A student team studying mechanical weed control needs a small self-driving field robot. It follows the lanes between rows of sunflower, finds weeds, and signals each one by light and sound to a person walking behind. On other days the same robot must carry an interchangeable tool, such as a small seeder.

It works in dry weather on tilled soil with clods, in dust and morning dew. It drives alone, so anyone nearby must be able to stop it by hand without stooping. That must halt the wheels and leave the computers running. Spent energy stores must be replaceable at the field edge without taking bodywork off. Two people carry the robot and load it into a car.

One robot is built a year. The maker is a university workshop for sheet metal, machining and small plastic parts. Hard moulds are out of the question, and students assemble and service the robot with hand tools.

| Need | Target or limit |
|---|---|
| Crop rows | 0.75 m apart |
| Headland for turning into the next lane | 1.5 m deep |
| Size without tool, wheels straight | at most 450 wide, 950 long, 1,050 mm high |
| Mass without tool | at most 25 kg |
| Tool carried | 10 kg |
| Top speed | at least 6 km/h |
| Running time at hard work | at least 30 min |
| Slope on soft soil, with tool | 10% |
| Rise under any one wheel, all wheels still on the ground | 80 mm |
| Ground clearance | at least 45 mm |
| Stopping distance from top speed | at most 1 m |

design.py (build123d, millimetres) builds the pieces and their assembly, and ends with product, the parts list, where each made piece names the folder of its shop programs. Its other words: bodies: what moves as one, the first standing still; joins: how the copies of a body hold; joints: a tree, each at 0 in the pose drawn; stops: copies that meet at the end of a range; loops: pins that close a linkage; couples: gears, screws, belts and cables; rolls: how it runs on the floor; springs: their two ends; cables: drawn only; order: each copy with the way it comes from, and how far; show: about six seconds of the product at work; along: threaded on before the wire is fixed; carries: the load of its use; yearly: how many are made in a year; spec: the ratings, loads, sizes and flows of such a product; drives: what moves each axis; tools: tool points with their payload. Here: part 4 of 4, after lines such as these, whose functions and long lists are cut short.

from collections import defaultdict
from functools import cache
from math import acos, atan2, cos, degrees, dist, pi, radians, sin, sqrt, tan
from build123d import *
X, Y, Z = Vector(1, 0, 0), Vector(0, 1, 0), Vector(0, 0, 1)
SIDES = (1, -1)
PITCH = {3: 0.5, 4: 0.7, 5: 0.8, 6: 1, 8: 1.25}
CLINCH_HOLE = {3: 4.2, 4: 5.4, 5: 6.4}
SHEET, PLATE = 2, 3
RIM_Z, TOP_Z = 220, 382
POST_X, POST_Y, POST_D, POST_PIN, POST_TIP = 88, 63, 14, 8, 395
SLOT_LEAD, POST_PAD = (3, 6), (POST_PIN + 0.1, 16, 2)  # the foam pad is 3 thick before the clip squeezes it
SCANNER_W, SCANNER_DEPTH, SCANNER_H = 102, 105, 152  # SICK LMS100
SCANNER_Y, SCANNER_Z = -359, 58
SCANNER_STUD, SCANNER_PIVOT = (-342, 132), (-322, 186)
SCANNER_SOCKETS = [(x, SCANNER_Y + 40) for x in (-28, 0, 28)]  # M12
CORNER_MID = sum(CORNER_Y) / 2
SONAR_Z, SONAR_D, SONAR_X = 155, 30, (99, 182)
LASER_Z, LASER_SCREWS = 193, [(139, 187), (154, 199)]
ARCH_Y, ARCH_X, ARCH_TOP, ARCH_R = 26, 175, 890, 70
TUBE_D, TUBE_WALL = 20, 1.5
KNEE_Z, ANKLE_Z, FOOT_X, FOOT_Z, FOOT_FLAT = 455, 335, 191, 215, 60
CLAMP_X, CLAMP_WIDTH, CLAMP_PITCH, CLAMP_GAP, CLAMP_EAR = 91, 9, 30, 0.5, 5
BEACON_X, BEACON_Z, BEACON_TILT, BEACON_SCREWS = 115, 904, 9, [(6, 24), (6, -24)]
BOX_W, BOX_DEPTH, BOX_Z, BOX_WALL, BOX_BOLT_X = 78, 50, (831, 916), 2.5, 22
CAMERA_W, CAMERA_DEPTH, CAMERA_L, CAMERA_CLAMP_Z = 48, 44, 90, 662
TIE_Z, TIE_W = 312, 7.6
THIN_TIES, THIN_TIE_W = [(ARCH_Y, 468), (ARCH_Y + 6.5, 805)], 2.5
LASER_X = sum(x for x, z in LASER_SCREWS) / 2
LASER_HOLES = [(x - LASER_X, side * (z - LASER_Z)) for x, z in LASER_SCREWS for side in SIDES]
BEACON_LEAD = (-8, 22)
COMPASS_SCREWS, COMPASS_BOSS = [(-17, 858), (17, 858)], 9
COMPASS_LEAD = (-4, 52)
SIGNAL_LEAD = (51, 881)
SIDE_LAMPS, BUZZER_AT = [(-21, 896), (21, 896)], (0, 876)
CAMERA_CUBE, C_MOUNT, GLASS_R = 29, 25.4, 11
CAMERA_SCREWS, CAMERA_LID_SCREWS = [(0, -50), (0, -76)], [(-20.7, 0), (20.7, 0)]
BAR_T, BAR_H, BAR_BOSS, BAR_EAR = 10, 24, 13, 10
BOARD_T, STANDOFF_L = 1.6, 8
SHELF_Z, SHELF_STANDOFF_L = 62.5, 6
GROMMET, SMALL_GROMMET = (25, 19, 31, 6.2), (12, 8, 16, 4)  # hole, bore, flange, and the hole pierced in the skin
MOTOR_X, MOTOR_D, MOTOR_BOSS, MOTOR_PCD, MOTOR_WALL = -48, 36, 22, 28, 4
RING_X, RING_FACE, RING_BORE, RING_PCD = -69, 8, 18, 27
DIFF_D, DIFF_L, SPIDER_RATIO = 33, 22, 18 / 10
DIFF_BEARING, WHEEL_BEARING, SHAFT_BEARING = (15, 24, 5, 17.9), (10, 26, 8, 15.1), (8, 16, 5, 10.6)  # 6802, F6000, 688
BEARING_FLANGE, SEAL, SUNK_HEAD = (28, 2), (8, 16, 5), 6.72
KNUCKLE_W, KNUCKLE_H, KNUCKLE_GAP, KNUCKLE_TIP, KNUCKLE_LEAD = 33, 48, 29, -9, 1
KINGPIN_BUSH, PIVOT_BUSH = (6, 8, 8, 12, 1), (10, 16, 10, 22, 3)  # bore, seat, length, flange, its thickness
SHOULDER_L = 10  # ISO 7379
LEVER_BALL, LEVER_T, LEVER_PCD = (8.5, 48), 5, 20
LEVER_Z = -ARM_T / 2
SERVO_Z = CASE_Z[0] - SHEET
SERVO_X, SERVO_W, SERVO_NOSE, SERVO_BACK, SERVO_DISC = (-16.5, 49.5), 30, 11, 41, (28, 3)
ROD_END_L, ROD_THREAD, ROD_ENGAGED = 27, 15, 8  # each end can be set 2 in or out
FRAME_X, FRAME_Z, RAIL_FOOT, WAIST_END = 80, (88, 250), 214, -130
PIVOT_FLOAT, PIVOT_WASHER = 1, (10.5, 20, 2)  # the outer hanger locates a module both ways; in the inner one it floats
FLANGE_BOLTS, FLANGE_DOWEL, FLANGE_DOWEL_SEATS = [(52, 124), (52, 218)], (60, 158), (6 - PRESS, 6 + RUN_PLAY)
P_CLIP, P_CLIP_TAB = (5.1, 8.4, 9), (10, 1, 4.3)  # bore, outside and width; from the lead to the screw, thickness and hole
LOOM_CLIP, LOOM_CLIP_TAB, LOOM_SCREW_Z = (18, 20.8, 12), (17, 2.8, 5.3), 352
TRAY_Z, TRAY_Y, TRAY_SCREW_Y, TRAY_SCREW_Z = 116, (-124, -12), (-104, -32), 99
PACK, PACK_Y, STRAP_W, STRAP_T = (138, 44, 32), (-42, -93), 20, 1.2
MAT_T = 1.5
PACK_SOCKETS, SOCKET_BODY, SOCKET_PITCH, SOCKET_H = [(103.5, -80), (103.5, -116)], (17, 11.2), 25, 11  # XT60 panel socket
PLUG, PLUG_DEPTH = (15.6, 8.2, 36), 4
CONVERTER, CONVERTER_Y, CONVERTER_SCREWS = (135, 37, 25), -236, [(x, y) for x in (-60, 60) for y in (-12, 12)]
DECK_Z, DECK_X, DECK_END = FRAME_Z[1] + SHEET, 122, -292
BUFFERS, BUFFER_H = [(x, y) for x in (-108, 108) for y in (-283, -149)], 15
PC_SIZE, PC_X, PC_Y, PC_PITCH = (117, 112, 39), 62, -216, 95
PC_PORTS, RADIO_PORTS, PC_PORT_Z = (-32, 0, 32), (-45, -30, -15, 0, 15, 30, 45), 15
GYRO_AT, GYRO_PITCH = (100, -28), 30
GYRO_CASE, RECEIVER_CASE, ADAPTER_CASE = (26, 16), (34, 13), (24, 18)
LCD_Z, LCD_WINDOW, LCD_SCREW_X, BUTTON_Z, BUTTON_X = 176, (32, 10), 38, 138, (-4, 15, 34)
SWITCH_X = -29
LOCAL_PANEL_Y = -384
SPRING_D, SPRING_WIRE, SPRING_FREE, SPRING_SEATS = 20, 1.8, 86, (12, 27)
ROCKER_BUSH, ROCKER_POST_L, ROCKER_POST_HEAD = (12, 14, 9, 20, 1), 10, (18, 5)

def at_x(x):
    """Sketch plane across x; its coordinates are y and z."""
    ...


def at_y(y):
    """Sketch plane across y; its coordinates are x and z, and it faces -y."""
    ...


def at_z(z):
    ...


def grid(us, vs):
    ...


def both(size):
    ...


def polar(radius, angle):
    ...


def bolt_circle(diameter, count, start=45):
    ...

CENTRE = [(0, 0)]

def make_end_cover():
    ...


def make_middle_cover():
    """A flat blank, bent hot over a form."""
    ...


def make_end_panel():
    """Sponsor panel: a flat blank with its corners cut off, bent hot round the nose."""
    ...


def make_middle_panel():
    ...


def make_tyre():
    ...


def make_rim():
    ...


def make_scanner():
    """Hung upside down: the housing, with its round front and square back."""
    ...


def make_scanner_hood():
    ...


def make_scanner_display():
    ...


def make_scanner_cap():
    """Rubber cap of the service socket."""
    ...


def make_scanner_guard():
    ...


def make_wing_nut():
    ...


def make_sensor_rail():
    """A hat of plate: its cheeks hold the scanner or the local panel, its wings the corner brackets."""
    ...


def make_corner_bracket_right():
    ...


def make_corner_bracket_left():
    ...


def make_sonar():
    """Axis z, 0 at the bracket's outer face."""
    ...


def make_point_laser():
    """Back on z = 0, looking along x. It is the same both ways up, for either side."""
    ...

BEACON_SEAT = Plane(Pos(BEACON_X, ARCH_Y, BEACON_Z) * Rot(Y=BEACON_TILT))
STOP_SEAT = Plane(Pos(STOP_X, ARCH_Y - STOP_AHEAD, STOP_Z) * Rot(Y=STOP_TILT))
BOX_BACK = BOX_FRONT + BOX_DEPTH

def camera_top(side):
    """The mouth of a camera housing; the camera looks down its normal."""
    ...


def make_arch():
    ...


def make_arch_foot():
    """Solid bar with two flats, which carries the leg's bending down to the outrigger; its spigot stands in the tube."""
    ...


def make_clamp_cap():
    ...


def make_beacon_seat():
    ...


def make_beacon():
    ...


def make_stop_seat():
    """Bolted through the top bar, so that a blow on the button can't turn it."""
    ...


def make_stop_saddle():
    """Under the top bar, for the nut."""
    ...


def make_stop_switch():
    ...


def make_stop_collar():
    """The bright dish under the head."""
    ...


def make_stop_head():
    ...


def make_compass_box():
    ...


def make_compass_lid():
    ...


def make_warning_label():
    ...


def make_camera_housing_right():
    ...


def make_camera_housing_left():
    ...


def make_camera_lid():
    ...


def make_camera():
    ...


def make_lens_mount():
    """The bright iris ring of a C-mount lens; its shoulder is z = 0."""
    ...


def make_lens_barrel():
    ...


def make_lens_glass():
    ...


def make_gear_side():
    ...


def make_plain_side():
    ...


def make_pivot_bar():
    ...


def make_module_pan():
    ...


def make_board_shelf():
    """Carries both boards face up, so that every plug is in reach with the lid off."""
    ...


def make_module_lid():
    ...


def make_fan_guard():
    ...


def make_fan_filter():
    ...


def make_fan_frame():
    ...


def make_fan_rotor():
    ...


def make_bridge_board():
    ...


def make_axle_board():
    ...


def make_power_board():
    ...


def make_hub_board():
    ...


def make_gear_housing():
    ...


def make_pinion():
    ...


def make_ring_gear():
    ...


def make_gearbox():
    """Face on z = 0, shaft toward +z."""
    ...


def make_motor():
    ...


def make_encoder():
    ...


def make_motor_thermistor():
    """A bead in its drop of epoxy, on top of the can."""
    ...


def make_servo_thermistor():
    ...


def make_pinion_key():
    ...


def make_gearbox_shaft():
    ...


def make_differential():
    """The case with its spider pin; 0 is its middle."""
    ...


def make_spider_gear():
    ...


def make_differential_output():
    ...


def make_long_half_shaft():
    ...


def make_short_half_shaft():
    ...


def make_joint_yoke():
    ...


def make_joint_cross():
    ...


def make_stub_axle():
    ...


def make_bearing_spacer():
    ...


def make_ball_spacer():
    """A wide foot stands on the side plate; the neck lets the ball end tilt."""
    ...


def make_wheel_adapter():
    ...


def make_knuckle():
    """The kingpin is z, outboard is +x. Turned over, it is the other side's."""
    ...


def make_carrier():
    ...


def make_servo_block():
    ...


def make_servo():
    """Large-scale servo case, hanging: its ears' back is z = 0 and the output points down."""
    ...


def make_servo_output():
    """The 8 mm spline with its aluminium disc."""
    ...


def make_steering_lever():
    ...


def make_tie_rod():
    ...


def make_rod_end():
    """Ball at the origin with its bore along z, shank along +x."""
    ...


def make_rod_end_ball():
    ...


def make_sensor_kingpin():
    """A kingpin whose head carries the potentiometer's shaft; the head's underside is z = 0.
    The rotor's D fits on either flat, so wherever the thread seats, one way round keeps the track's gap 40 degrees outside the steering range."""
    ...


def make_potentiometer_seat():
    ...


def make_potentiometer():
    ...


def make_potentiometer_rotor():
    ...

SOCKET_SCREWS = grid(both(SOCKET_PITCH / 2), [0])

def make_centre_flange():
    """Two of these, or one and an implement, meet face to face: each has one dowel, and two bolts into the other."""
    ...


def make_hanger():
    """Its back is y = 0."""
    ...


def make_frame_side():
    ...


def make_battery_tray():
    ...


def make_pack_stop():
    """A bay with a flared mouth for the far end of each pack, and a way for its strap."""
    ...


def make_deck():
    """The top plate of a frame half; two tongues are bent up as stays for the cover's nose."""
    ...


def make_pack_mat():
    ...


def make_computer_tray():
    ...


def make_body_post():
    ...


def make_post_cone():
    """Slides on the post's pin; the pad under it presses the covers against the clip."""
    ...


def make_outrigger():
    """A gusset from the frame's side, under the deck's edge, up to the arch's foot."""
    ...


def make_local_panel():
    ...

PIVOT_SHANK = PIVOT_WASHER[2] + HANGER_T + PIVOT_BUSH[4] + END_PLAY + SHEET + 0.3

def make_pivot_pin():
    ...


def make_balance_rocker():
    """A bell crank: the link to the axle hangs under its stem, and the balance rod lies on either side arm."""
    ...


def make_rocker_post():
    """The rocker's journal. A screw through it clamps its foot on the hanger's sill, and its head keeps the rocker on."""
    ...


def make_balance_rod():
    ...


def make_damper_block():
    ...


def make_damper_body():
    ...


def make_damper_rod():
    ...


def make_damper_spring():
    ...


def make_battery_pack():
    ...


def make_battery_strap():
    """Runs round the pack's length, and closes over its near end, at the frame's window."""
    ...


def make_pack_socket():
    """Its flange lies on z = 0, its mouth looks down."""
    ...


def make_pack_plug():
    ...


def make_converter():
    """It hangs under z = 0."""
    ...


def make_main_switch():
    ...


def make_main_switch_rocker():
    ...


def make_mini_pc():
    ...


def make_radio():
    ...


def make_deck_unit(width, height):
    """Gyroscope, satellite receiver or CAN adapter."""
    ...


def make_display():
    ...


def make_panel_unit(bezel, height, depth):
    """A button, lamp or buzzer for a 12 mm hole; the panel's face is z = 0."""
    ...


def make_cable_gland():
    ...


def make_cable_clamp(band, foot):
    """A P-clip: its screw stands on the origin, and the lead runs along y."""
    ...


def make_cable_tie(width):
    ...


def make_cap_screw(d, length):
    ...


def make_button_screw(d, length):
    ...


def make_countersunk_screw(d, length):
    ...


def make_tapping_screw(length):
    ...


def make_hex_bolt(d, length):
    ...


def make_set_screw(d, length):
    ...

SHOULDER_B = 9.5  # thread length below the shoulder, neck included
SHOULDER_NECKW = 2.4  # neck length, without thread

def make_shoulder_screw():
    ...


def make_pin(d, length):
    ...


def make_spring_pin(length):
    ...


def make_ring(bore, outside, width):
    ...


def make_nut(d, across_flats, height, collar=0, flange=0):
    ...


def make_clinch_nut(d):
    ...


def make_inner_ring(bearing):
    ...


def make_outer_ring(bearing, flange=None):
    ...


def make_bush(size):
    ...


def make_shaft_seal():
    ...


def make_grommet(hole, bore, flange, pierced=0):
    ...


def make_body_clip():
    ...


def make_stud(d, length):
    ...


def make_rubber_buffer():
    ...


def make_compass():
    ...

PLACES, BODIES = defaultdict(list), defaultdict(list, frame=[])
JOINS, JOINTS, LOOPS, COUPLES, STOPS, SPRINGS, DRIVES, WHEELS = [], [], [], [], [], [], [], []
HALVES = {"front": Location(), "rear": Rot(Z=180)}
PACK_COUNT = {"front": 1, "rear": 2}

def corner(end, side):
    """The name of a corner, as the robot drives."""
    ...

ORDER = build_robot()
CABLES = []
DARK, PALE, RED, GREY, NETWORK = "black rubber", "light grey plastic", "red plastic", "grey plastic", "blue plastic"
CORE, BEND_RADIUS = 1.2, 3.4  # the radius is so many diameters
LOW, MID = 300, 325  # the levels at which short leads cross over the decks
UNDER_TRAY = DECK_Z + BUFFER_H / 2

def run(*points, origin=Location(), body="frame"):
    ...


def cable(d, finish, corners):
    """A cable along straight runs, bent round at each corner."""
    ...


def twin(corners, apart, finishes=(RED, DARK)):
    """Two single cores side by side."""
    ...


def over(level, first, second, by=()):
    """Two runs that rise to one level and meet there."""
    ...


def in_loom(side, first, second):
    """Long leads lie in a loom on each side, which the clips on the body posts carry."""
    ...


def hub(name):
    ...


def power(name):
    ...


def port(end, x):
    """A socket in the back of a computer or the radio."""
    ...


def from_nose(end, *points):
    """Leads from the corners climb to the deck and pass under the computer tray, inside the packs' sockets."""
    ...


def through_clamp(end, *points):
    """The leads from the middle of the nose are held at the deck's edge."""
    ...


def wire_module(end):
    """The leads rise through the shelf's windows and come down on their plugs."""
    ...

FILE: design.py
def wire_half(end):
    half = HALVES[end]
    for side in SIDES:
        name, tail = corner(end, side), SONAR_X[0] - 11
        sonar = [(tail, CORNER_MID, SONAR_Z), (72, CORNER_MID, SONAR_Z), (72, CORNER_MID + 10, 218), (90, -306, 224)]
        laser = [(LASER_X - 14, -373, LASER_Z + 6), (104, -373, LASER_Z + 6), (100, -360, 218), (96, -306, 224)]
        for kind, d, points in (("sonar", 4, sonar), ("laser", 3, laser)):
            ends = from_nose(end, *[(side * x, y, z) for x, y, z in points]), hub(f"{name} {kind}")
            cable(d, DARK, over(LOW, *ends) if end == "front" else in_loom(-side, *ends))
    x, y = GYRO_AT
    adapter = [run((-x - 4, y + v, DECK_Z + ADAPTER_CASE[1]), origin=half) for v in both(9)]
    cable(4, DARK, over(MID, adapter[0], port(end, -PC_X + PC_PORTS[0])))
    cable(3, GREY, over(LOW - 8, adapter[1], hub(f"{end} adapter")))


def wire_decks():
    packs = [(HALVES[end], y - STRAP_W / 2 - 5, socket) for end, count in PACK_COUNT.items() for y, socket in zip(PACK_Y[:count], PACK_SOCKETS)]
    for number, (half, y, socket) in enumerate(packs, 1):
        z, plug_z = TRAY_Z + MAT_T + PACK[2] / 2, DECK_Z + PLUG_DEPTH - PLUG[2]
        cable(6, RED, run((PACK[0] / 2, y, z), (socket[0], y, z), (socket[0], y, z + 34), (*socket, plug_z - 14), (*socket, plug_z), origin=half))
        past_post = run((*socket, DECK_Z + SOCKET_H), (*socket, DECK_Z + SOCKET_H + 9), (POST_X + 2, socket[1], LOW - 10), origin=half)
        cable(6, RED, over(MID - 7, past_post, power(f"pack {number}")))
    y, z = CONVERTER_Y + CONVERTER[1] / 2, FRAME_Z[1] - 10
    for x, name in zip(both(10), ("converter out", "converter in")):
        cable(5, RED, over(LOW, run((x, y, z), (x, y + 14, z), (x, y + 46, UNDER_TRAY), (x, -115, UNDER_TRAY), origin=HALVES["rear"]), power(name)))
    cable(5, RED, over(LOW, through_clamp("rear", (SWITCH_X, LOCAL_PANEL_Y + 22, BUTTON_Z), (SWITCH_X, LOCAL_PANEL_Y + 60, BUTTON_Z)), power("switch")))
    cable(5, RED, over(LOW, power("hub"), hub("supply")))
    usb, network, supply = PC_PORTS
    for end, side, source, socket in (("rear", -1, power("computer"), 0), ("front", 1, hub("front left computer"), 2), ("front", -1, hub("front right computer"), 4)):
        cable(3, RED, over(MID - 12, port(end, side * PC_X + supply), source))
        ends = port(end, side * PC_X + network), port("rear", PC_X + RADIO_PORTS[socket])
        cable(5, NETWORK, in_loom(side, *ends) if end == "front" else over(MID, *ends))
    cable(3, RED, over(MID, port("rear", PC_X + RADIO_PORTS[6]), power("radio")))
    cable(3, GREY, over(LOW - 8, run((*GYRO_AT, DECK_Z + GYRO_CASE[1])), hub("gyroscope")))
    receiver = run((GYRO_AT[0] - 10, GYRO_AT[1], DECK_Z + RECEIVER_CASE[1]), origin=HALVES["rear"])
    cable(4, DARK, in_loom(1, receiver, port("front", PC_X + usb)))
    left, _, right = (through_clamp("front", (*socket, SCANNER_Z + SCANNER_H + 10)) for socket in SCANNER_SOCKETS)
    cable(5, NETWORK, in_loom(-1, left, port("rear", PC_X + RADIO_PORTS[3])))
    cable(5, DARK, over(LOW, right, hub("scanner")))
    back = LOCAL_PANEL_Y + SHEET + 13
    cable(5, GREY, over(LOW, through_clamp("rear", (28, back, LCD_Z + 8), (28, back + 45, LCD_Z + 8)), hub("panel")))
    for x in BUTTON_X:
        twin(run((x, back + 1, BUTTON_Z), (x, back + 12, BUTTON_Z), (x, back + 12, LCD_Z - 10), (x, back, LCD_Z - 10), origin=HALVES["rear"]), X * 5)


def down_leg(side, across, behind, top):
    """Down a leg of the arch, through its tie, and in under the cover's rim."""
    y, past_foot = ARCH_Y + behind, ARCH_Y + 1.7 * behind
    points = [(ARCH_X, y, top), (ARCH_X, y, KNEE_Z), (FOOT_X, y, ANKLE_Z), (FOOT_X, y, TIE_Z - 9), (FOOT_X, past_foot, FOOT_Z + FOOT_FLAT),
              (FOOT_X, past_foot, RIM_Z - 12 - across), (DECK_X + 22 - 2 * across, past_foot, RIM_Z - 12 - across)]
    return run(*[(side * (x + across), y, z) for x, y, z in points])


def behind_arch(side, y):
    """Round a corner of the arch and past the camera's clamp, out of sight behind the tube."""
    bow = [(ARCH_X - ARCH_R + u, y, ARCH_TOP - ARCH_R + v - 4) for u, v in (polar(ARCH_R, angle) for angle in (60, 30, 0))]
    return run(*[(side * x, y, z) for x, y, z in [*bow, (ARCH_X, y + 10, CAMERA_CLAMP_Z + 15), (ARCH_X, y + 10, CAMERA_CLAMP_Z - 15)]])


def wire_arch():
    ahead, behind = -TUBE_D / 2 - 2.8, TUBE_D / 2 + 2.2
    for side, socket in zip(SIDES, (1, 5)):
        out = run((0, 0, 63 - CAMERA_L), (0, 0, 42), origin=camera_top(side).location)
        loop = run((side * 130, 48, 718), (side * 128, 44, 650), (side * 156, 14, 575))
        ends = out + loop + down_leg(side, -2.7, ahead, 500), port("rear", PC_X + RADIO_PORTS[socket])
        cable(5, DARK, in_loom(side, *ends) if side > 0 else over(MID + 12, *ends))
    loop = run((*COMPASS_LEAD, COMPASS_SCREWS[0][1] - 10), (*COMPASS_LEAD, 802), (-44, 30, 767), (-84, 25, 742), (-116, 28, 722), (-120, 25, 650), (-152, 6, 580), (-172, 6, 520))
    cable(4.5, PALE, over(LOW, loop + down_leg(-1, 2.7, ahead, 480), hub("compass")))
    for x, finish in zip(both(4), (RED, DARK)):
        cable(CORE, finish, run((x, 0, -31), (0, 0, -36), origin=STOP_SEAT.location))
    stop = run((0, 0, -35), (0, 0, -52), origin=STOP_SEAT.location) + run((-110, ARCH_Y + behind, 870))
    cable(3, DARK, over(MID, stop + behind_arch(-1, ARCH_Y + behind) + down_leg(-1, 0, behind, 600) + run((-DECK_X - 22, 47, LOW - 20), (-DECK_X, 80, LOW)), power("stop")))
    beacon = run((*BEACON_LEAD, 0), (*BEACON_LEAD, -17), origin=BEACON_SEAT.location)
    cable(3, DARK, over(MID - 12, beacon + behind_arch(1, ARCH_Y + behind) + down_leg(1, 0, behind, 600), hub("beacon")))
    tags = BOX_BACK + BOX_WALL - 16
    signals = run((BUZZER_AT[0] + 2.5, tags, BUZZER_AT[1]), (BUZZER_AT[0] + 2.5, *SIGNAL_LEAD), (CLAMP_X + 10, *SIGNAL_LEAD))
    round_leg = run((ARCH_X - 15, ARCH_Y + 8, 600), (ARCH_X - 14, ARCH_Y - 14, 565))
    cable(4, PALE, over(LOW, signals + behind_arch(1, ARCH_Y + behind + 4) + round_leg + down_leg(1, 2.7, ahead, 530), hub("signals")))
    for x, z in SIDE_LAMPS:  # its cores part at the buzzer
        twin(run((BUZZER_AT[0], tags, BUZZER_AT[1]), (BUZZER_AT[0], tags - 9, BUZZER_AT[1]), (x, tags - 9, z), (x, tags, z)), X * 5)


def wire_robot():
    for end in HALVES:
        wire_module(end)
        wire_half(end)
    wire_decks()
    wire_arch()


wire_robot()


# ---------------------------------------------------------------- list of pieces

BAR, BENT, SHAFTING, STAINLESS = "aluminium 6061-T6", "aluminium 5052-H32", "alloy steel 42CrMo4", "stainless steel 303"
BLUE, WHITE, BLACK = "#465e72 plastic", "white plastic", "black plastic"
MADE = [
    ("ASA", BLUE, ["End cover", "Middle cover"]),
    ("ASA", WHITE, ["End panel", "Middle panel"]),
    (BENT, "aluminium", ["Module pan", "Module lid", "Board shelf", "Fan guard", "Frame side", "Battery tray", "Deck", "Computer tray", "Local panel", "Scanner guard",
                         "Corner bracket right", "Corner bracket left"]),
    (BENT, "black paint", ["Sensor rail"]),
    (BAR, "aluminium", ["Gear side", "Plain side", "Pivot bar", "Gear housing", "Carrier", "Knuckle", "Wheel adapter", "Servo block", "Steering lever", "Centre flange",
                        "Hanger", "Outrigger", "Damper block", "Balance rocker", "Body post"]),
    (BAR, "aluminium", ["Arch", "Arch foot"]),
    ("rubber EPDM", "black rubber", ["Pack mat"]),
    (SHAFTING, "blackened steel", ["Pinion", "Ring gear"]),
    (STAINLESS, "stainless steel", ["Long half shaft", "Short half shaft", "Stub axle", "Bearing spacer", "Ball spacer", "Tie rod", "Balance rod", "Sensor kingpin", "Pivot pin",
                                    "Rocker post"]),
    ("PA12", BLACK, ["Clamp cap", "Beacon seat", "Stop seat", "Stop saddle", "Potentiometer seat", "Pack stop", "Post cone"]),
    ("PA12", WHITE, ["Compass box", "Compass lid", "Camera housing right", "Camera housing left", "Camera lid"]),
    ("FR4", "green plastic", ["Bridge board", "Axle board", "Power board", "Hub board"]),
]


def thread(d, start, end, male=False, pitch=None):
    return {"male": male, "d": d, "pitch": pitch or PITCH[d], "from": list(start), "to": list(end)}


def male(d, z0, z1, pitch=None):
    return [thread(d, (0, 0, z0), (0, 0, z1), True, pitch)]


def tapped(plane, points, d, depth, pitch=None):
    return [thread(d, plane.from_local_coords(p), plane.offset(depth).from_local_coords(p), pitch=pitch) for p in points]

def bought(name, material, finish, grams, threads=None):
    return {"bought": name, "material": material, "finish": finish, "grams": grams, **({"threads": threads} if threads else {})}


GEAR_MOTOR = "brushed motor 12 V 100 W with 26:1 planetary gearbox, 36 mm, keyed 8 mm shaft, and encoder of 2048 counts"
DIFFERENTIAL = "model-car bevel differential gearbox, 33 mm case, 8 mm D outputs"
UNIVERSAL = "universal joint DIN 808, 16 x 8 x 40"
SERVO = "digital model servo, large-scale case 66 x 30, steel gears, output in two ball bearings, 7.4 V, 6.4 N m, with aluminium disc"
ROD_END = "female rod end M5, bore 5, 5.3 kN"
POT = "flat hollow-shaft potentiometer 10k, 4 mm D bore"
FAN = "axial fan 50 x 50 x 10, 12 V 1.2 W, 18 m3/h"
WHEEL = "model truck wheel 185 x 70 with foam insert and glued tyre, 23 mm hexagon"
DAMPER = f"model coil-over oil damper, 35 mm stroke, spring {SPRING_WIRE} x {SPRING_D}, free length {SPRING_FREE}"
SCANNER = "laser scanner SICK LMS100, 12 V 10 W"
STOP = "emergency stop button 22 mm, 76 mm palm head, latching, 1 NC"
SWITCH = "round rocker switch, hole 23, on-off, 16 A 250 V"
LENS = "C-mount lens 6 mm"
STANDARDS = {"Cap screw": "ISO4762", "Button screw": "ISO7380", "Countersunk screw": "ISO10642", "Set screw": "ISO4026", "Tapping screw": "TAPPING", "Stud": "ROD",
             "Dowel": "ISO2338", "Cross pin": "ISO2338", "Hex bolt": "ISO4017", "Thin nut": "ISO4035", "Lock nut": "ISO10511", "Clinch nut": "CLINCH", "Standoff": "STANDOFF", "Nylon washer": "NYLON"}
UNIT_THREADS = tapped(Plane.XY, grid([0], both(GYRO_PITCH / 2)), 3, 6)
PC_THREADS = tapped(Plane.XY, grid([0], both(PC_PITCH / 2)), 3, 6)

PIECES = {name: {"folder": name.lower().replace(" ", "_"), "material": material, "finish": finish} for material, finish, names in MADE for name in names}
PIECES["Pivot pin"]["threads"] = male(8, -PIVOT_SHANK - 2.5, -PIVOT_SHANK - BAR_BOSS)
PIECES["Pivot bar"]["threads"] = tapped(at_y(-BAR_T / 2), CENTRE, 8, -BAR_BOSS)
PIECES["Sensor kingpin"]["threads"] = male(5, -SHOULDER_L - 2, -SHOULDER_L - 9.5)
PIECES["Knuckle"]["threads"] = [thread(5, (0, 0, side * KNUCKLE_H / 2), (0, 0, side * KNUCKLE_GAP / 2)) for side in SIDES]
PIECES |= {name: {"bought": f"{STANDARDS[kind]} {size}"} for name in PLACES for kind, _, size in [name.rpartition(" ")] if kind in STANDARDS}
PIECES |= {
    "Gearbox": bought(GEAR_MOTOR, "steel", "steel", 160, tapped(Plane.XY, bolt_circle(MOTOR_PCD, 4), 3, -8)),
    "Motor": bought(GEAR_MOTOR, "zinc steel", "zinc steel", 230),
    "Encoder": bought(GEAR_MOTOR, "PC", BLACK, 15),
    "Gearbox shaft": bought(GEAR_MOTOR, "steel C45", "steel", 24),
    "Pinion key": bought("parallel key DIN6885 A 3 x 3 x 16, steel C45", "steel C45", "steel", 1.08),
    "Motor thermistor": bought("NTC thermistor 10k, bedded on a round can", "epoxy", BLACK, 0.3),
    "Servo thermistor": bought("NTC thermistor 10k, bedded flat", "epoxy", BLACK, 0.3),
    "Differential": bought(DIFFERENTIAL, "steel", "blackened steel", 105, tapped(at_z(-DIFF_L / 2), bolt_circle(RING_PCD, 4), 3, 7)),
    "Differential output": bought(DIFFERENTIAL, "hardened steel", "steel", 12),
    "Spider gear": bought(DIFFERENTIAL, "hardened steel", "steel", 1.5),
    "Differential bearing outer": {"bought": "BEARING 6802"},
    "Differential bearing inner": {"bought": "BEARING 6802"},
    "Shaft bearing outer": {"bought": "BEARING 688"},
    "Shaft bearing inner": {"bought": "BEARING 688"},
    "Wheel bearing outer": bought("flanged ball bearing F6000-2RS, 10 x 26 x 8", "bearing steel", "steel", 15),
    "Wheel bearing inner": bought("flanged ball bearing F6000-2RS, 10 x 26 x 8", "bearing steel", "steel", 6),
    "Shaft seal": bought("rotary shaft seal 8 x 16 x 5, type A, NBR", "rubber NBR", "black rubber", 1.5),
    "Joint yoke": bought(UNIVERSAL, "hardened steel", "blackened steel", 17),
    "Joint cross": bought(UNIVERSAL, "hardened steel", "steel", 5),
    "Servo": bought(SERVO, "PA6-GF30", BLACK, 158),
    "Servo output": bought(SERVO, "aluminium", "aluminium", 10, tapped(at_z(LEVER_Z + LEVER_T - SERVO_Z), bolt_circle(LEVER_PCD, 4), 3, SERVO_DISC[1])),
    "Rod end": bought(ROD_END, "zinc steel", "zinc steel", 12.2, tapped(at_x(ROD_END_L), CENTRE, 5, -11)),
    "Rod end ball": bought(ROD_END, "bearing steel", "chrome", 3.8),
    "Potentiometer": bought(POT, "PBT-GF30", BLACK, 5),
    "Potentiometer rotor": bought(POT, "acetal", WHITE, 1),
    "Fan frame": bought(FAN, "PBT-GF30", BLACK, 14),
    "Fan rotor": bought(FAN, "PBT-GF30", "dark grey plastic", 9.6),
    "Fan filter": bought("dust filter 50 x 50 x 2, fine mesh in a frame", "PA6", BLACK, 2.5),
    "Rim": bought(WHEEL, "PA6", BLACK, 110),
    "Tyre": bought(WHEEL, "rubber NR", "black rubber", 400),
    "Wheel nut": bought("flanged nylon-insert nut M8, DIN 6926", "steel", "zinc steel", 8, tapped(Plane.XY, CENTRE, 8, 6.8)),
    "Damper body": bought(DAMPER, "aluminium", "aluminium", 20),
    "Damper rod": bought(DAMPER, "hardened steel", "chrome", 14),
    "Damper spring": bought(DAMPER, "spring steel", "blackened steel", 14),
    "Kingpin bush": bought("flanged plain bush 6 x 8 x 8, flange 12, plastic", "filled pa6 with solid lubricant", "dark grey plastic", 0.35),
    "Rocker bush": bought("flanged plain bush 12 x 14 x 9, flange 20, plastic", "filled pa6 with solid lubricant", "dark grey plastic", 0.77),
    "Pivot bush": bought("flanged sintered bush 10 x 16 x 10, flange 22 x 3", "sintered bronze", "bronze", 12),
    "Shoulder screw": bought("shoulder screw 6 x 10, M5, ISO 7379, 12.9", "alloy steel 12.9", "blackened steel", 5.9, male(5, -SHOULDER_NECKW, -SHOULDER_B)),
    "Spring pin 4x20": bought("slotted spring pin ISO 8752 4 x 20, heavy duty, stainless", "stainless spring steel 301", "stainless steel", 1.17),
    "Grommet": bought("rubber grommet for a 25 mm hole, 25 x 19, 2 mm panel", "rubber", "black rubber", 2.99),
    "Case grommet": bought("rubber grommet, blind, for a 25 mm hole, 25 x 19, 2 mm panel", "rubber", "black rubber", 3.3),
    "Small grommet": bought("rubber grommet, blind, for a 12 mm hole, 12 x 8, 2 mm panel", "rubber", "black rubber", 1),
    "Rubber buffer": bought("rubber buffer mount 15 x 15 M4, two tapped holes", "rubber NR", "black rubber", 7, tapped(Plane.XY, CENTRE, 4, 5) + tapped(at_z(BUFFER_H), CENTRE, 4, -5)),
    "Body clip": bought("R-clip 1.6 mm, for 6 to 8 mm pin, DIN11024", "spring steel", "blackened steel", 1.3) | {"flexible": True},
    "Post pad": bought("foam washer for body posts, 8 x 16 x 3", "foam", "black foam", 0.1),
    "Cover screw": {"bought": "ISO7380 M4x8", "finish": "stainless steel"},
    "Battery pack": bought("lithium polymer battery pack 3S 11.1 V 5 Ah in a hard case, 30 A, with its own protection board and thermistor", "ABS", "#2a4fa0 plastic", 400),
    "Battery strap": bought("hook-and-loop strap 20 x 400", "fabric", "black fabric", 7),
    "Pack socket": bought("XT60 panel socket with two M3 nuts, 30 A", "PA6", "yellow plastic", 7, tapped(Plane.XY, SOCKET_SCREWS, 3, 4)),
    "Pack plug": bought("XT60 plug with a long grip hood, 30 A", "PA6", "yellow plastic", 6),
    "Converter": bought("buck-boost DC converter, 6 to 34 V in, 12 V 8.3 A out", "aluminium", "black paint", 160, tapped(Plane.XY, CONVERTER_SCREWS, 3, -6)),
    "Main switch": bought(SWITCH, "PA6", BLACK, 6),
    "Main switch rocker": bought(SWITCH, "PC", BLACK, 2.5),
    "Mini PC": bought("mini PC 117 x 112 x 39, 12 V 15 W", "aluminium", "dark grey paint", 480, PC_THREADS),
    "Radio": bought("wireless access point with six-port network switch and passive power out, 12 V 5 W", "aluminium", "grey paint", 220, PC_THREADS),
    "Gyroscope": bought("gyroscope module, serial, 5 V 0.3 W", "aluminium", "orange paint", 30, UNIT_THREADS),
    "Satellite receiver": bought("satellite receiver with patch aerial, USB 5 V 0.4 W", "ABS", BLACK, 30, UNIT_THREADS),
    "CAN adapter": bought("USB to CAN adapter, 5 V 0.5 W", "ABS", "grey plastic", 25, UNIT_THREADS),
    "Compass": bought("three-axis magnetometer module, 5 V 0.1 W", "FR4", "blue plastic", 5),
    "Display": bought("serial character display 16 x 2, panel mounting, 5 V 0.3 W", "PC", "#3d5a3a plastic", 35, tapped(Plane.XY, grid(both(LCD_SCREW_X), [0]), 3, -6)),
    "Panel button": bought("piezo push button 12 mm, 24 V 0.2 A", "aluminium", "aluminium", 6, male(12, 0, -12, 0.75)),
    "Side lamp": bought("panel indicator lamp 12 mm, LED, 12 V 0.25 W", "nickel brass", "green plastic", 8, male(12, 0, -12, 0.75)),
    "Buzzer": bought("panel buzzer 12 mm, 12 V 0.3 W", "ABS", BLACK, 5, male(12, 0, -12, 0.75)),
    "Warning label": bought("self-adhesive label 66 x 22, printed 'Do not lean: tips over'", "PVC", "yellow plastic", 1),
    "Panel nut": bought("panel nut M12 x 0.75", "nickel brass", "nickel", 1.3, tapped(Plane.XY, CENTRE, 12, 2.5, 0.75)),
    "Scanner": bought(SCANNER, "aluminium", "#1f8fd6 paint", 900, [t for side in SIDES for t in tapped(at_x(side * SCANNER_W / 2), [SCANNER_STUD, SCANNER_PIVOT], 5, -side * 10)]),
    "Scanner hood": bought(SCANNER, "PC", BLACK, 195),
    "Scanner display": bought(SCANNER, "PC", "light grey plastic", 4),
    "Scanner cap": bought(SCANNER, "PVC", BLACK, 1),
    "Wing nut": bought("plastic wing nut M5 with brass insert, span 42", "PA6-GF30", "#d8c53a plastic", 7, tapped(Plane.XY, CENTRE, 5, 14)),
    "Sonar": bought("ultrasonic range sensor M30 x 1.5, 12 V 1 W", "nickel brass", "nickel", 140, male(SONAR_D, -50, 15, 1.5)),
    "Sonar nut": bought("sensor nut M30 x 1.5", "nickel brass", "nickel", 13, tapped(Plane.XY, CENTRE, SONAR_D, 4, 1.5)),
    "Point laser": bought("point laser range sensor, 12 V 1 W", "zinc", "#1f5f96 paint", 45, tapped(Plane.XY, LASER_HOLES, 3, 8)),
    "Camera": bought("industrial network camera 29 x 29, C-mount, 12 V 3 W", "aluminium", "black paint", 85,
                     tapped(at_y(CAMERA_CUBE / 2), CAMERA_SCREWS, 3, 6) + tapped(at_z(-CAMERA_L - 1), CENTRE, C_MOUNT, 6, 0.794)),
    "Lens mount": bought(LENS, "aluminium", "aluminium", 30, male(C_MOUNT, 0, 4, 0.794)),
    "Lens barrel": bought(LENS, "aluminium", "black paint", 42),
    "Lens glass": bought(LENS, "glass", "clear", 8),
    "Cable gland": bought("cable gland M12 x 1.5", "PA6", BLACK, 4, male(12, 0, -8, 1.5)),
    "Gland nut": bought("gland lock nut M12 x 1.5", "PA6", BLACK, 1, tapped(Plane.XY, CENTRE, 12, 4.5, 1.5)),
    "Beacon": bought("low amber flashing beacon 76 mm, 12 V 2 W", "PC", "#f26a1b plastic", 70, tapped(Plane.XY, BEACON_SCREWS, 4, 8)),
    "Stop switch": bought(STOP, "PA6", BLACK, 22, male(22, 0, -14, 1)),
    "Stop collar": bought(STOP, "aluminium", "aluminium", 13),
    "Stop head": bought(STOP, "PA6", "#d01f2c plastic", 35),
    "Stop nut": bought("ring nut M22 x 1", "PA6", BLACK, 2, tapped(Plane.XY, CENTRE, 22, 5, 1)),
    "Cable clamp": bought("rubber-lined cable clamp (P-clip) 5 mm, 9 wide, M4, DIN 3016", "zinc steel", "zinc steel", 2),
    "Loom clip": bought("nylon cable clamp (P-clip) for an 18 mm bundle, 12 wide, M5", "PA6", BLACK, 1.8),
    "Cable tie": bought("cable tie 7.6 x 200, nylon", "PA6", BLACK, 1.5) | {"flexible": True},
    "Thin tie": bought("cable tie 2.5 x 100, nylon", "PA6", "light grey plastic", 0.3) | {"flexible": True},
}


def placed(name, piece):
    return [place * piece for place in PLACES[name]]


if __name__ == "__main__":
    assembly = Compound(children=[
        *placed("End cover", make_end_cover()),  # End cover
        *placed("Middle cover", make_middle_cover()),  # Middle cover
        *placed("End panel", make_end_panel()),  # End panel
        *placed("Middle panel", make_middle_panel()),  # Middle panel
        *placed("Module pan", make_module_pan()),  # Module pan
        *placed("Module lid", make_module_lid()),  # Module lid
        *placed("Board shelf", make_board_shelf()),  # Board shelf
        *placed("Fan guard", make_fan_guard()),  # Fan guard
        *placed("Frame side", make_frame_side()),  # Frame side
        *placed("Battery tray", make_battery_tray()),  # Battery tray
        *placed("Deck", make_deck()),  # Deck
        *placed("Computer tray", make_computer_tray()),  # Computer tray
        *placed("Local panel", make_local_panel()),  # Local panel
        *placed("Scanner guard", make_scanner_guard()),  # Scanner guard
        *placed("Corner bracket right", make_corner_bracket_right()),  # Corner bracket right
        *placed("Corner bracket left", make_corner_bracket_left()),  # Corner bracket left
        *placed("Sensor rail", make_sensor_rail()),  # Sensor rail
        *placed("Gear side", make_gear_side()),  # Gear side
        *placed("Plain side", make_plain_side()),  # Plain side
        *placed("Pivot bar", make_pivot_bar()),  # Pivot bar
        *placed("Gear housing", make_gear_housing()),  # Gear housing
        *placed("Carrier", make_carrier()),  # Carrier
        *placed("Knuckle", make_knuckle()),  # Knuckle
        *placed("Wheel adapter", make_wheel_adapter()),  # Wheel adapter
        *placed("Servo block", make_servo_block()),  # Servo block
        *placed("Steering lever", make_steering_lever()),  # Steering lever
        *placed("Centre flange", make_centre_flange()),  # Centre flange
        *placed("Hanger", make_hanger()),  # Hanger
        *placed("Outrigger", make_outrigger()),  # Outrigger
        *placed("Damper block", make_damper_block()),  # Damper block
        *placed("Balance rocker", make_balance_rocker()),  # Balance rocker
        *placed("Body post", make_body_post()),  # Body post
        *placed("Arch", make_arch()),  # Arch
        *placed("Arch foot", make_arch_foot()),  # Arch foot
        *placed("Pack mat", make_pack_mat()),  # Pack mat
        *placed("Pinion", make_pinion()),  # Pinion
        *placed("Ring gear", make_ring_gear()),  # Ring gear
        *placed("Long half shaft", make_long_half_shaft()),  # Long half shaft
        *placed("Short half shaft", make_short_half_shaft()),  # Short half shaft
        *placed("Stub axle", make_stub_axle()),  # Stub axle
        *placed("Bearing spacer", make_bearing_spacer()),  # Bearing spacer
        *placed("Ball spacer", make_ball_spacer()),  # Ball spacer
        *placed("Tie rod", make_tie_rod()),  # Tie rod
        *placed("Balance rod", make_balance_rod()),  # Balance rod
        *placed("Sensor kingpin", make_sensor_kingpin()),  # Sensor kingpin
        *placed("Pivot pin", make_pivot_pin()),  # Pivot pin
        *placed("Rocker post", make_rocker_post()),  # Rocker post
        *placed("Clamp cap", make_clamp_cap()),  # Clamp cap
        *placed("Beacon seat", make_beacon_seat()),  # Beacon seat
        *placed("Stop seat", make_stop_seat()),  # Stop seat
        *placed("Stop saddle", make_stop_saddle()),  # Stop saddle
        *placed("Potentiometer seat", make_potentiometer_seat()),  # Potentiometer seat
        *placed("Pack stop", make_pack_stop()),  # Pack stop
        *placed("Post cone", make_post_cone()),  # Post cone
        *placed("Compass box", make_compass_box()),  # Compass box
        *placed("Compass lid", make_compass_lid()),  # Compass lid
        *placed("Camera housing right", make_camera_housing_right()),  # Camera housing right
        *placed("Camera housing left", make_camera_housing_left()),  # Camera housing left
        *placed("Camera lid", make_camera_lid()),  # Camera lid
        *placed("Bridge board", make_bridge_board()),  # Bridge board
        *placed("Axle board", make_axle_board()),  # Axle board
        *placed("Power board", make_power_board()),  # Power board
        *placed("Hub board", make_hub_board()),  # Hub board
        *placed("Dowel 6x16", make_pin(6, 16)),  # Dowel 6x16
        *placed("Dowel 4x10", make_pin(4, 10)),  # Dowel 4x10
        *placed("Cap screw M5x12", make_cap_screw(5, 12)),  # Cap screw M5x12
        *placed("Clinch nut M4", make_clinch_nut(4)),  # Clinch nut M4
        *placed("Cap screw M4x12", make_cap_screw(4, 12)),  # Cap screw M4x12
        *placed("Button screw M4x8", make_button_screw(4, 8)),  # Button screw M4x8
        *placed("Cap screw M6x20", make_cap_screw(6, 20)),  # Cap screw M6x20
        *placed("Cap screw M6x16", make_cap_screw(6, 16)),  # Cap screw M6x16
        *placed("Button screw M6x25", make_button_screw(6, 25)),  # Button screw M6x25
        *placed("Spring pin 4x20", make_spring_pin(TUBE_D)),  # Spring pin 4x20
        *placed("Cap screw M3x10", make_cap_screw(3, 10)),  # Cap screw M3x10
        *placed("Set screw M4x4", make_set_screw(4, 4)),  # Set screw M4x4
        *placed("Set screw M6x6", make_set_screw(6, 6)),  # Set screw M6x6
        *placed("Countersunk screw M3x12", make_countersunk_screw(3, 12)),  # Countersunk screw M3x12
        *placed("Dowel 4x16", make_pin(4, 16)),  # Dowel 4x16
        *placed("Cap screw M4x16", make_cap_screw(4, 16)),  # Cap screw M4x16
        *placed("Button screw M4x16", make_button_screw(4, 16)),  # Button screw M4x16
        *placed("Button screw M4x20", make_button_screw(4, 20)),  # Button screw M4x20
        *placed("Button screw M3x8", make_button_screw(3, 8)),  # Button screw M3x8
        *placed("Button screw M4x10", make_button_screw(4, 10)),  # Button screw M4x10
        *placed("Cross pin 3x16", make_pin(3, 16)),  # Cross pin 3x16
        *placed("Button screw M3x16", make_button_screw(3, 16)),  # Button screw M3x16
        *placed("Nylon washer M10", make_ring(*PIVOT_WASHER)),  # Nylon washer M10
        *placed("Thin nut M5", make_nut(5, 8, 2.5)),  # Thin nut M5
        *placed("Cap screw M5x14", make_cap_screw(5, 14)),  # Cap screw M5x14
        *placed("Standoff M3x8", make_ring(3, CLINCH_HOLE[3], STANDOFF_L)),  # Standoff M3x8
        *placed("Standoff M3x6", make_ring(3, CLINCH_HOLE[3], SHELF_STANDOFF_L)),  # Standoff M3x6
        *placed("Button screw M3x6", make_button_screw(3, 6)),  # Button screw M3x6
        *placed("Stud M5x35", make_stud(5, 35)),  # Stud M5x35
        *placed("Cap screw M5x16", make_cap_screw(5, 16)),  # Cap screw M5x16
        *placed("Cap screw M5x25", make_cap_screw(5, 25)),  # Cap screw M5x25
        *placed("Hex bolt M5x30", make_hex_bolt(5, 30)),  # Hex bolt M5x30
        *placed("Button screw M4x6", make_button_screw(4, 6)),  # Button screw M4x6
        *placed("Cap screw M5x10", make_cap_screw(5, 10)),  # Cap screw M5x10
        *placed("Button screw M5x12", make_button_screw(5, 12)),  # Button screw M5x12
        *placed("Stud M5x30", make_stud(5, 30)),  # Stud M5x30
        *placed("Clinch nut M5", make_clinch_nut(5)),  # Clinch nut M5
        *placed("Button screw M4x35", make_button_screw(4, 35)),  # Button screw M4x35
        *placed("Lock nut M4", make_nut(4, 7, 3.2, 1.8)),  # Lock nut M4
        *placed("Tapping screw 2.9x13", make_tapping_screw(13)),  # Tapping screw 2.9x13
        *placed("Button screw M3x12", make_button_screw(3, 12)),  # Button screw M3x12
        *placed("Tapping screw 2.9x9.5", make_tapping_screw(9.5)),  # Tapping screw 2.9x9.5
        *placed("Gearbox", make_gearbox()),  # Gearbox
        *placed("Motor", make_motor()),  # Motor
        *placed("Encoder", make_encoder()),  # Encoder
        *placed("Gearbox shaft", make_gearbox_shaft()),  # Gearbox shaft
        *placed("Pinion key", make_pinion_key()),  # Pinion key
        *placed("Motor thermistor", make_motor_thermistor()),  # Motor thermistor
        *placed("Servo thermistor", make_servo_thermistor()),  # Servo thermistor
        *placed("Differential", make_differential()),  # Differential
        *placed("Differential output", make_differential_output()),  # Differential output
        *placed("Spider gear", make_spider_gear()),  # Spider gear
        *placed("Differential bearing outer", make_outer_ring(DIFF_BEARING)),  # Differential bearing outer
        *placed("Differential bearing inner", make_inner_ring(DIFF_BEARING)),  # Differential bearing inner
        *placed("Shaft bearing outer", make_outer_ring(SHAFT_BEARING)),  # Shaft bearing outer
        *placed("Shaft bearing inner", make_inner_ring(SHAFT_BEARING)),  # Shaft bearing inner
        *placed("Wheel bearing outer", make_outer_ring(WHEEL_BEARING, BEARING_FLANGE)),  # Wheel bearing outer
        *placed("Wheel bearing inner", make_inner_ring(WHEEL_BEARING)),  # Wheel bearing inner
        *placed("Shaft seal", make_shaft_seal()),  # Shaft seal
        *placed("Joint yoke", make_joint_yoke()),  # Joint yoke
        *placed("Joint cross", make_joint_cross()),  # Joint cross
        *placed("Servo", make_servo()),  # Servo
        *placed("Servo output", make_servo_output()),  # Servo output
        *placed("Rod end", make_rod_end()),  # Rod end
        *placed("Rod end ball", make_rod_end_ball()),  # Rod end ball
        *placed("Potentiometer", make_potentiometer()),  # Potentiometer
        *placed("Potentiometer rotor", make_potentiometer_rotor()),  # Potentiometer rotor
        *placed("Fan frame", make_fan_frame()),  # Fan frame
        *placed("Fan rotor", make_fan_rotor()),  # Fan rotor
        *placed("Fan filter", make_fan_filter()),  # Fan filter
        *placed("Rim", make_rim()),  # Rim
        *placed("Tyre", make_tyre()),  # Tyre
        *placed("Wheel nut", make_nut(8, 13, 6.8, 2.4, 17.9)),  # Wheel nut
        *placed("Damper body", make_damper_body()),  # Damper body
        *placed("Damper rod", make_damper_rod()),  # Damper rod
        *placed("Damper spring", make_damper_spring()),  # Damper spring
        *placed("Kingpin bush", make_bush(KINGPIN_BUSH)),  # Kingpin bush
        *placed("Rocker bush", make_bush(ROCKER_BUSH)),  # Rocker bush
        *placed("Pivot bush", make_bush(PIVOT_BUSH)),  # Pivot bush
        *placed("Shoulder screw", make_shoulder_screw()),  # Shoulder screw
        *placed("Grommet", make_grommet(*GROMMET[:3])),  # Grommet
        *placed("Case grommet", make_grommet(*GROMMET)),  # Case grommet
        *placed("Small grommet", make_grommet(*SMALL_GROMMET)),  # Small grommet
        *placed("Rubber buffer", make_rubber_buffer()),  # Rubber buffer
        *placed("Body clip", make_body_clip()),  # Body clip
        *placed("Post pad", make_ring(*POST_PAD)),  # Post pad
        *placed("Cover screw", make_button_screw(4, 8)),  # Cover screw
        *placed("Battery pack", make_battery_pack()),  # Battery pack
        *placed("Battery strap", make_battery_strap()),  # Battery strap
        *placed("Pack socket", make_pack_socket()),  # Pack socket
        *placed("Pack plug", make_pack_plug()),  # Pack plug
        *placed("Converter", make_converter()),  # Converter
        *placed("Main switch", make_main_switch()),  # Main switch
        *placed("Main switch rocker", make_main_switch_rocker()),  # Main switch rocker
        *placed("Mini PC", make_mini_pc()),  # Mini PC
        *placed("Radio", make_radio()),  # Radio
        *placed("Gyroscope", make_deck_unit(*GYRO_CASE)),  # Gyroscope
        *placed("Satellite receiver", make_deck_unit(*RECEIVER_CASE)),  # Satellite receiver
        *placed("CAN adapter", make_deck_unit(*ADAPTER_CASE)),  # CAN adapter
        *placed("Compass", make_compass()),  # Compass
        *placed("Display", make_display()),  # Display
        *placed("Panel button", make_panel_unit(16, 3, 12)),  # Panel button
        *placed("Side lamp", make_panel_unit(15, 6, 12)),  # Side lamp
        *placed("Buzzer", make_panel_unit(17, 5, 12)),  # Buzzer
        *placed("Warning label", make_warning_label()),  # Warning label
        *placed("Panel nut", make_nut(12, 14, 2.5)),  # Panel nut
        *placed("Scanner", make_scanner()),  # Scanner
        *placed("Scanner hood", make_scanner_hood()),  # Scanner hood
        *placed("Scanner display", make_scanner_display()),  # Scanner display
        *placed("Scanner cap", make_scanner_cap()),  # Scanner cap
        *placed("Wing nut", make_wing_nut()),  # Wing nut
        *placed("Sonar", make_sonar()),  # Sonar
        *placed("Sonar nut", make_nut(SONAR_D, 34, 4)),  # Sonar nut
        *placed("Point laser", make_point_laser()),  # Point laser
        *placed("Camera", make_camera()),  # Camera
        *placed("Lens mount", make_lens_mount()),  # Lens mount
        *placed("Lens barrel", make_lens_barrel()),  # Lens barrel
        *placed("Lens glass", make_lens_glass()),  # Lens glass
        *placed("Cable gland", make_cable_gland()),  # Cable gland
        *placed("Gland nut", make_nut(12, 17, 4.5)),  # Gland nut
        *placed("Beacon", make_beacon()),  # Beacon
        *placed("Stop switch", make_stop_switch()),  # Stop switch
        *placed("Stop collar", make_stop_collar()),  # Stop collar
        *placed("Stop head", make_stop_head()),  # Stop head
        *placed("Stop nut", make_nut(22, 25, 5)),  # Stop nut
        *placed("Cable clamp", make_cable_clamp(P_CLIP, P_CLIP_TAB)),  # Cable clamp
        *placed("Loom clip", make_cable_clamp(LOOM_CLIP, LOOM_CLIP_TAB)),  # Loom clip
        *placed("Cable tie", make_cable_tie(TIE_W)),  # Cable tie
        *placed("Thin tie", make_cable_tie(THIN_TIE_W)),  # Thin tie
    ])


def drive(turned_by, front=0, rear=0, seconds=0.45):
    return {"move": {"front drive": turned_by, "rear drive": -turned_by, "front steering": front, "rear steering": rear, "front roll": 0}, "seconds": seconds, "steady": True}


product = {
    "name": "Autonomous field robot",
    "yearly": 1,
    "pieces": PIECES,
    "bodies": BODIES,
    "joins": JOINS,
    "joints": JOINTS,
    "loops": LOOPS,
    "couples": COUPLES,
    "stops": STOPS,
    "springs": SPRINGS,
    "drives": DRIVES,
    "rolls": {"along": [0, -1, 0], "wheels": WHEELS, "driven_by": WHEELS[0][0]},
    "tools": [{"on": "Centre flange-1", "at": [0, 0, FLANGE_DOWEL[1]], "payload_kg": 10}],  # an implement between the halves
    "carries": [{"on": ["Centre flange-1", "Centre flange-2"], "newtons": 100}],
    # Rails
    #   packs   9.9 to 12.6 V: three 3S packs that share only their minus, one for each drive and one for the logic (deck sockets, red twin leads, XT60)
    #   drive   two rails at pack voltage, each 14 A rated and 28 A for seconds: a 30 A fuse and a 30 A DC relay, which closes after a precharge (red twin leads, XT60)
    #   logic   12 V, 7 A: through a 15 A fuse, the main switch and the converter; hub, computers, radio, scanner, range sensors (red leads), axle boards (bus cables)
    #   run     12 V, 0.4 A: from the logic rail through the stop button, to the coils of all relays (a core of the hub's lead, the bus cables and the links)
    #   servo   7.4 V, 5 A: a step-down converter on each bridge board, from its drive rail
    #   5 V     0.2 A: a regulator on the hub and on each axle board, from the logic rail; a small one on each bridge board feeds the shunt's amplifier
    # Each axle module
    #   motor: four MOSFETs, a shunt and the brake relay on the bridge board (red and black 3 mm leads, XT60)
    #   servo: servo rail and pulse from the bridge board's plug (black 3 mm lead)
    #   encoder: quadrature counter of the axle board (grey lead); potentiometer, two thermistors: its analogue inputs (black and pale leads)
    #   fan: transistor on the axle board (red and black cores)
    #   axle board: CAN, logic and run rails from the hub (grey 10-way bus cable); it works the bridge board through the grey 12-way link
    # Frame and arch
    #   main switch: in the local panel; it cuts the logic rail, and with that the run rail (red 5 mm twin lead)
    #   stop button: it opens the run rail, so the drive relays cut motors and servos and the brake relays fall back on their resistors; the computers stay on (black 3 mm lead)
    #   four sonars, four point lasers: analogue inputs of the hub (black leads); gyroscope, local panel: its serial ports (grey leads)
    #   compass: the hub's two-wire port (pale loop); beacon, side lamps, buzzer: its transistors (black and pale leads down the left leg)
    #   scanner, two cameras, three computers: the radio's network switch, which also feeds the cameras (blue and black 5 mm cables)
    #   CAN adapters, satellite receiver: USB of the computers (black 4 mm leads)
    "cables": CABLES,
    "order": ORDER,
    "show": [
        drive(360, seconds=1.3),
        drive(480, 20, 20), drive(600),
        {"light": True, "seconds": 0.7},
        drive(720, 40, -40), drive(840, 40, -40), drive(960),
        drive(1080, -40, 40), drive(1200, -40, 40), drive(1320),
    ],
    "spec": {"grams": 21000, "size": [400, 800, None], "volts": 11.1, "watts": 280, "run_hours": 0.5},
}
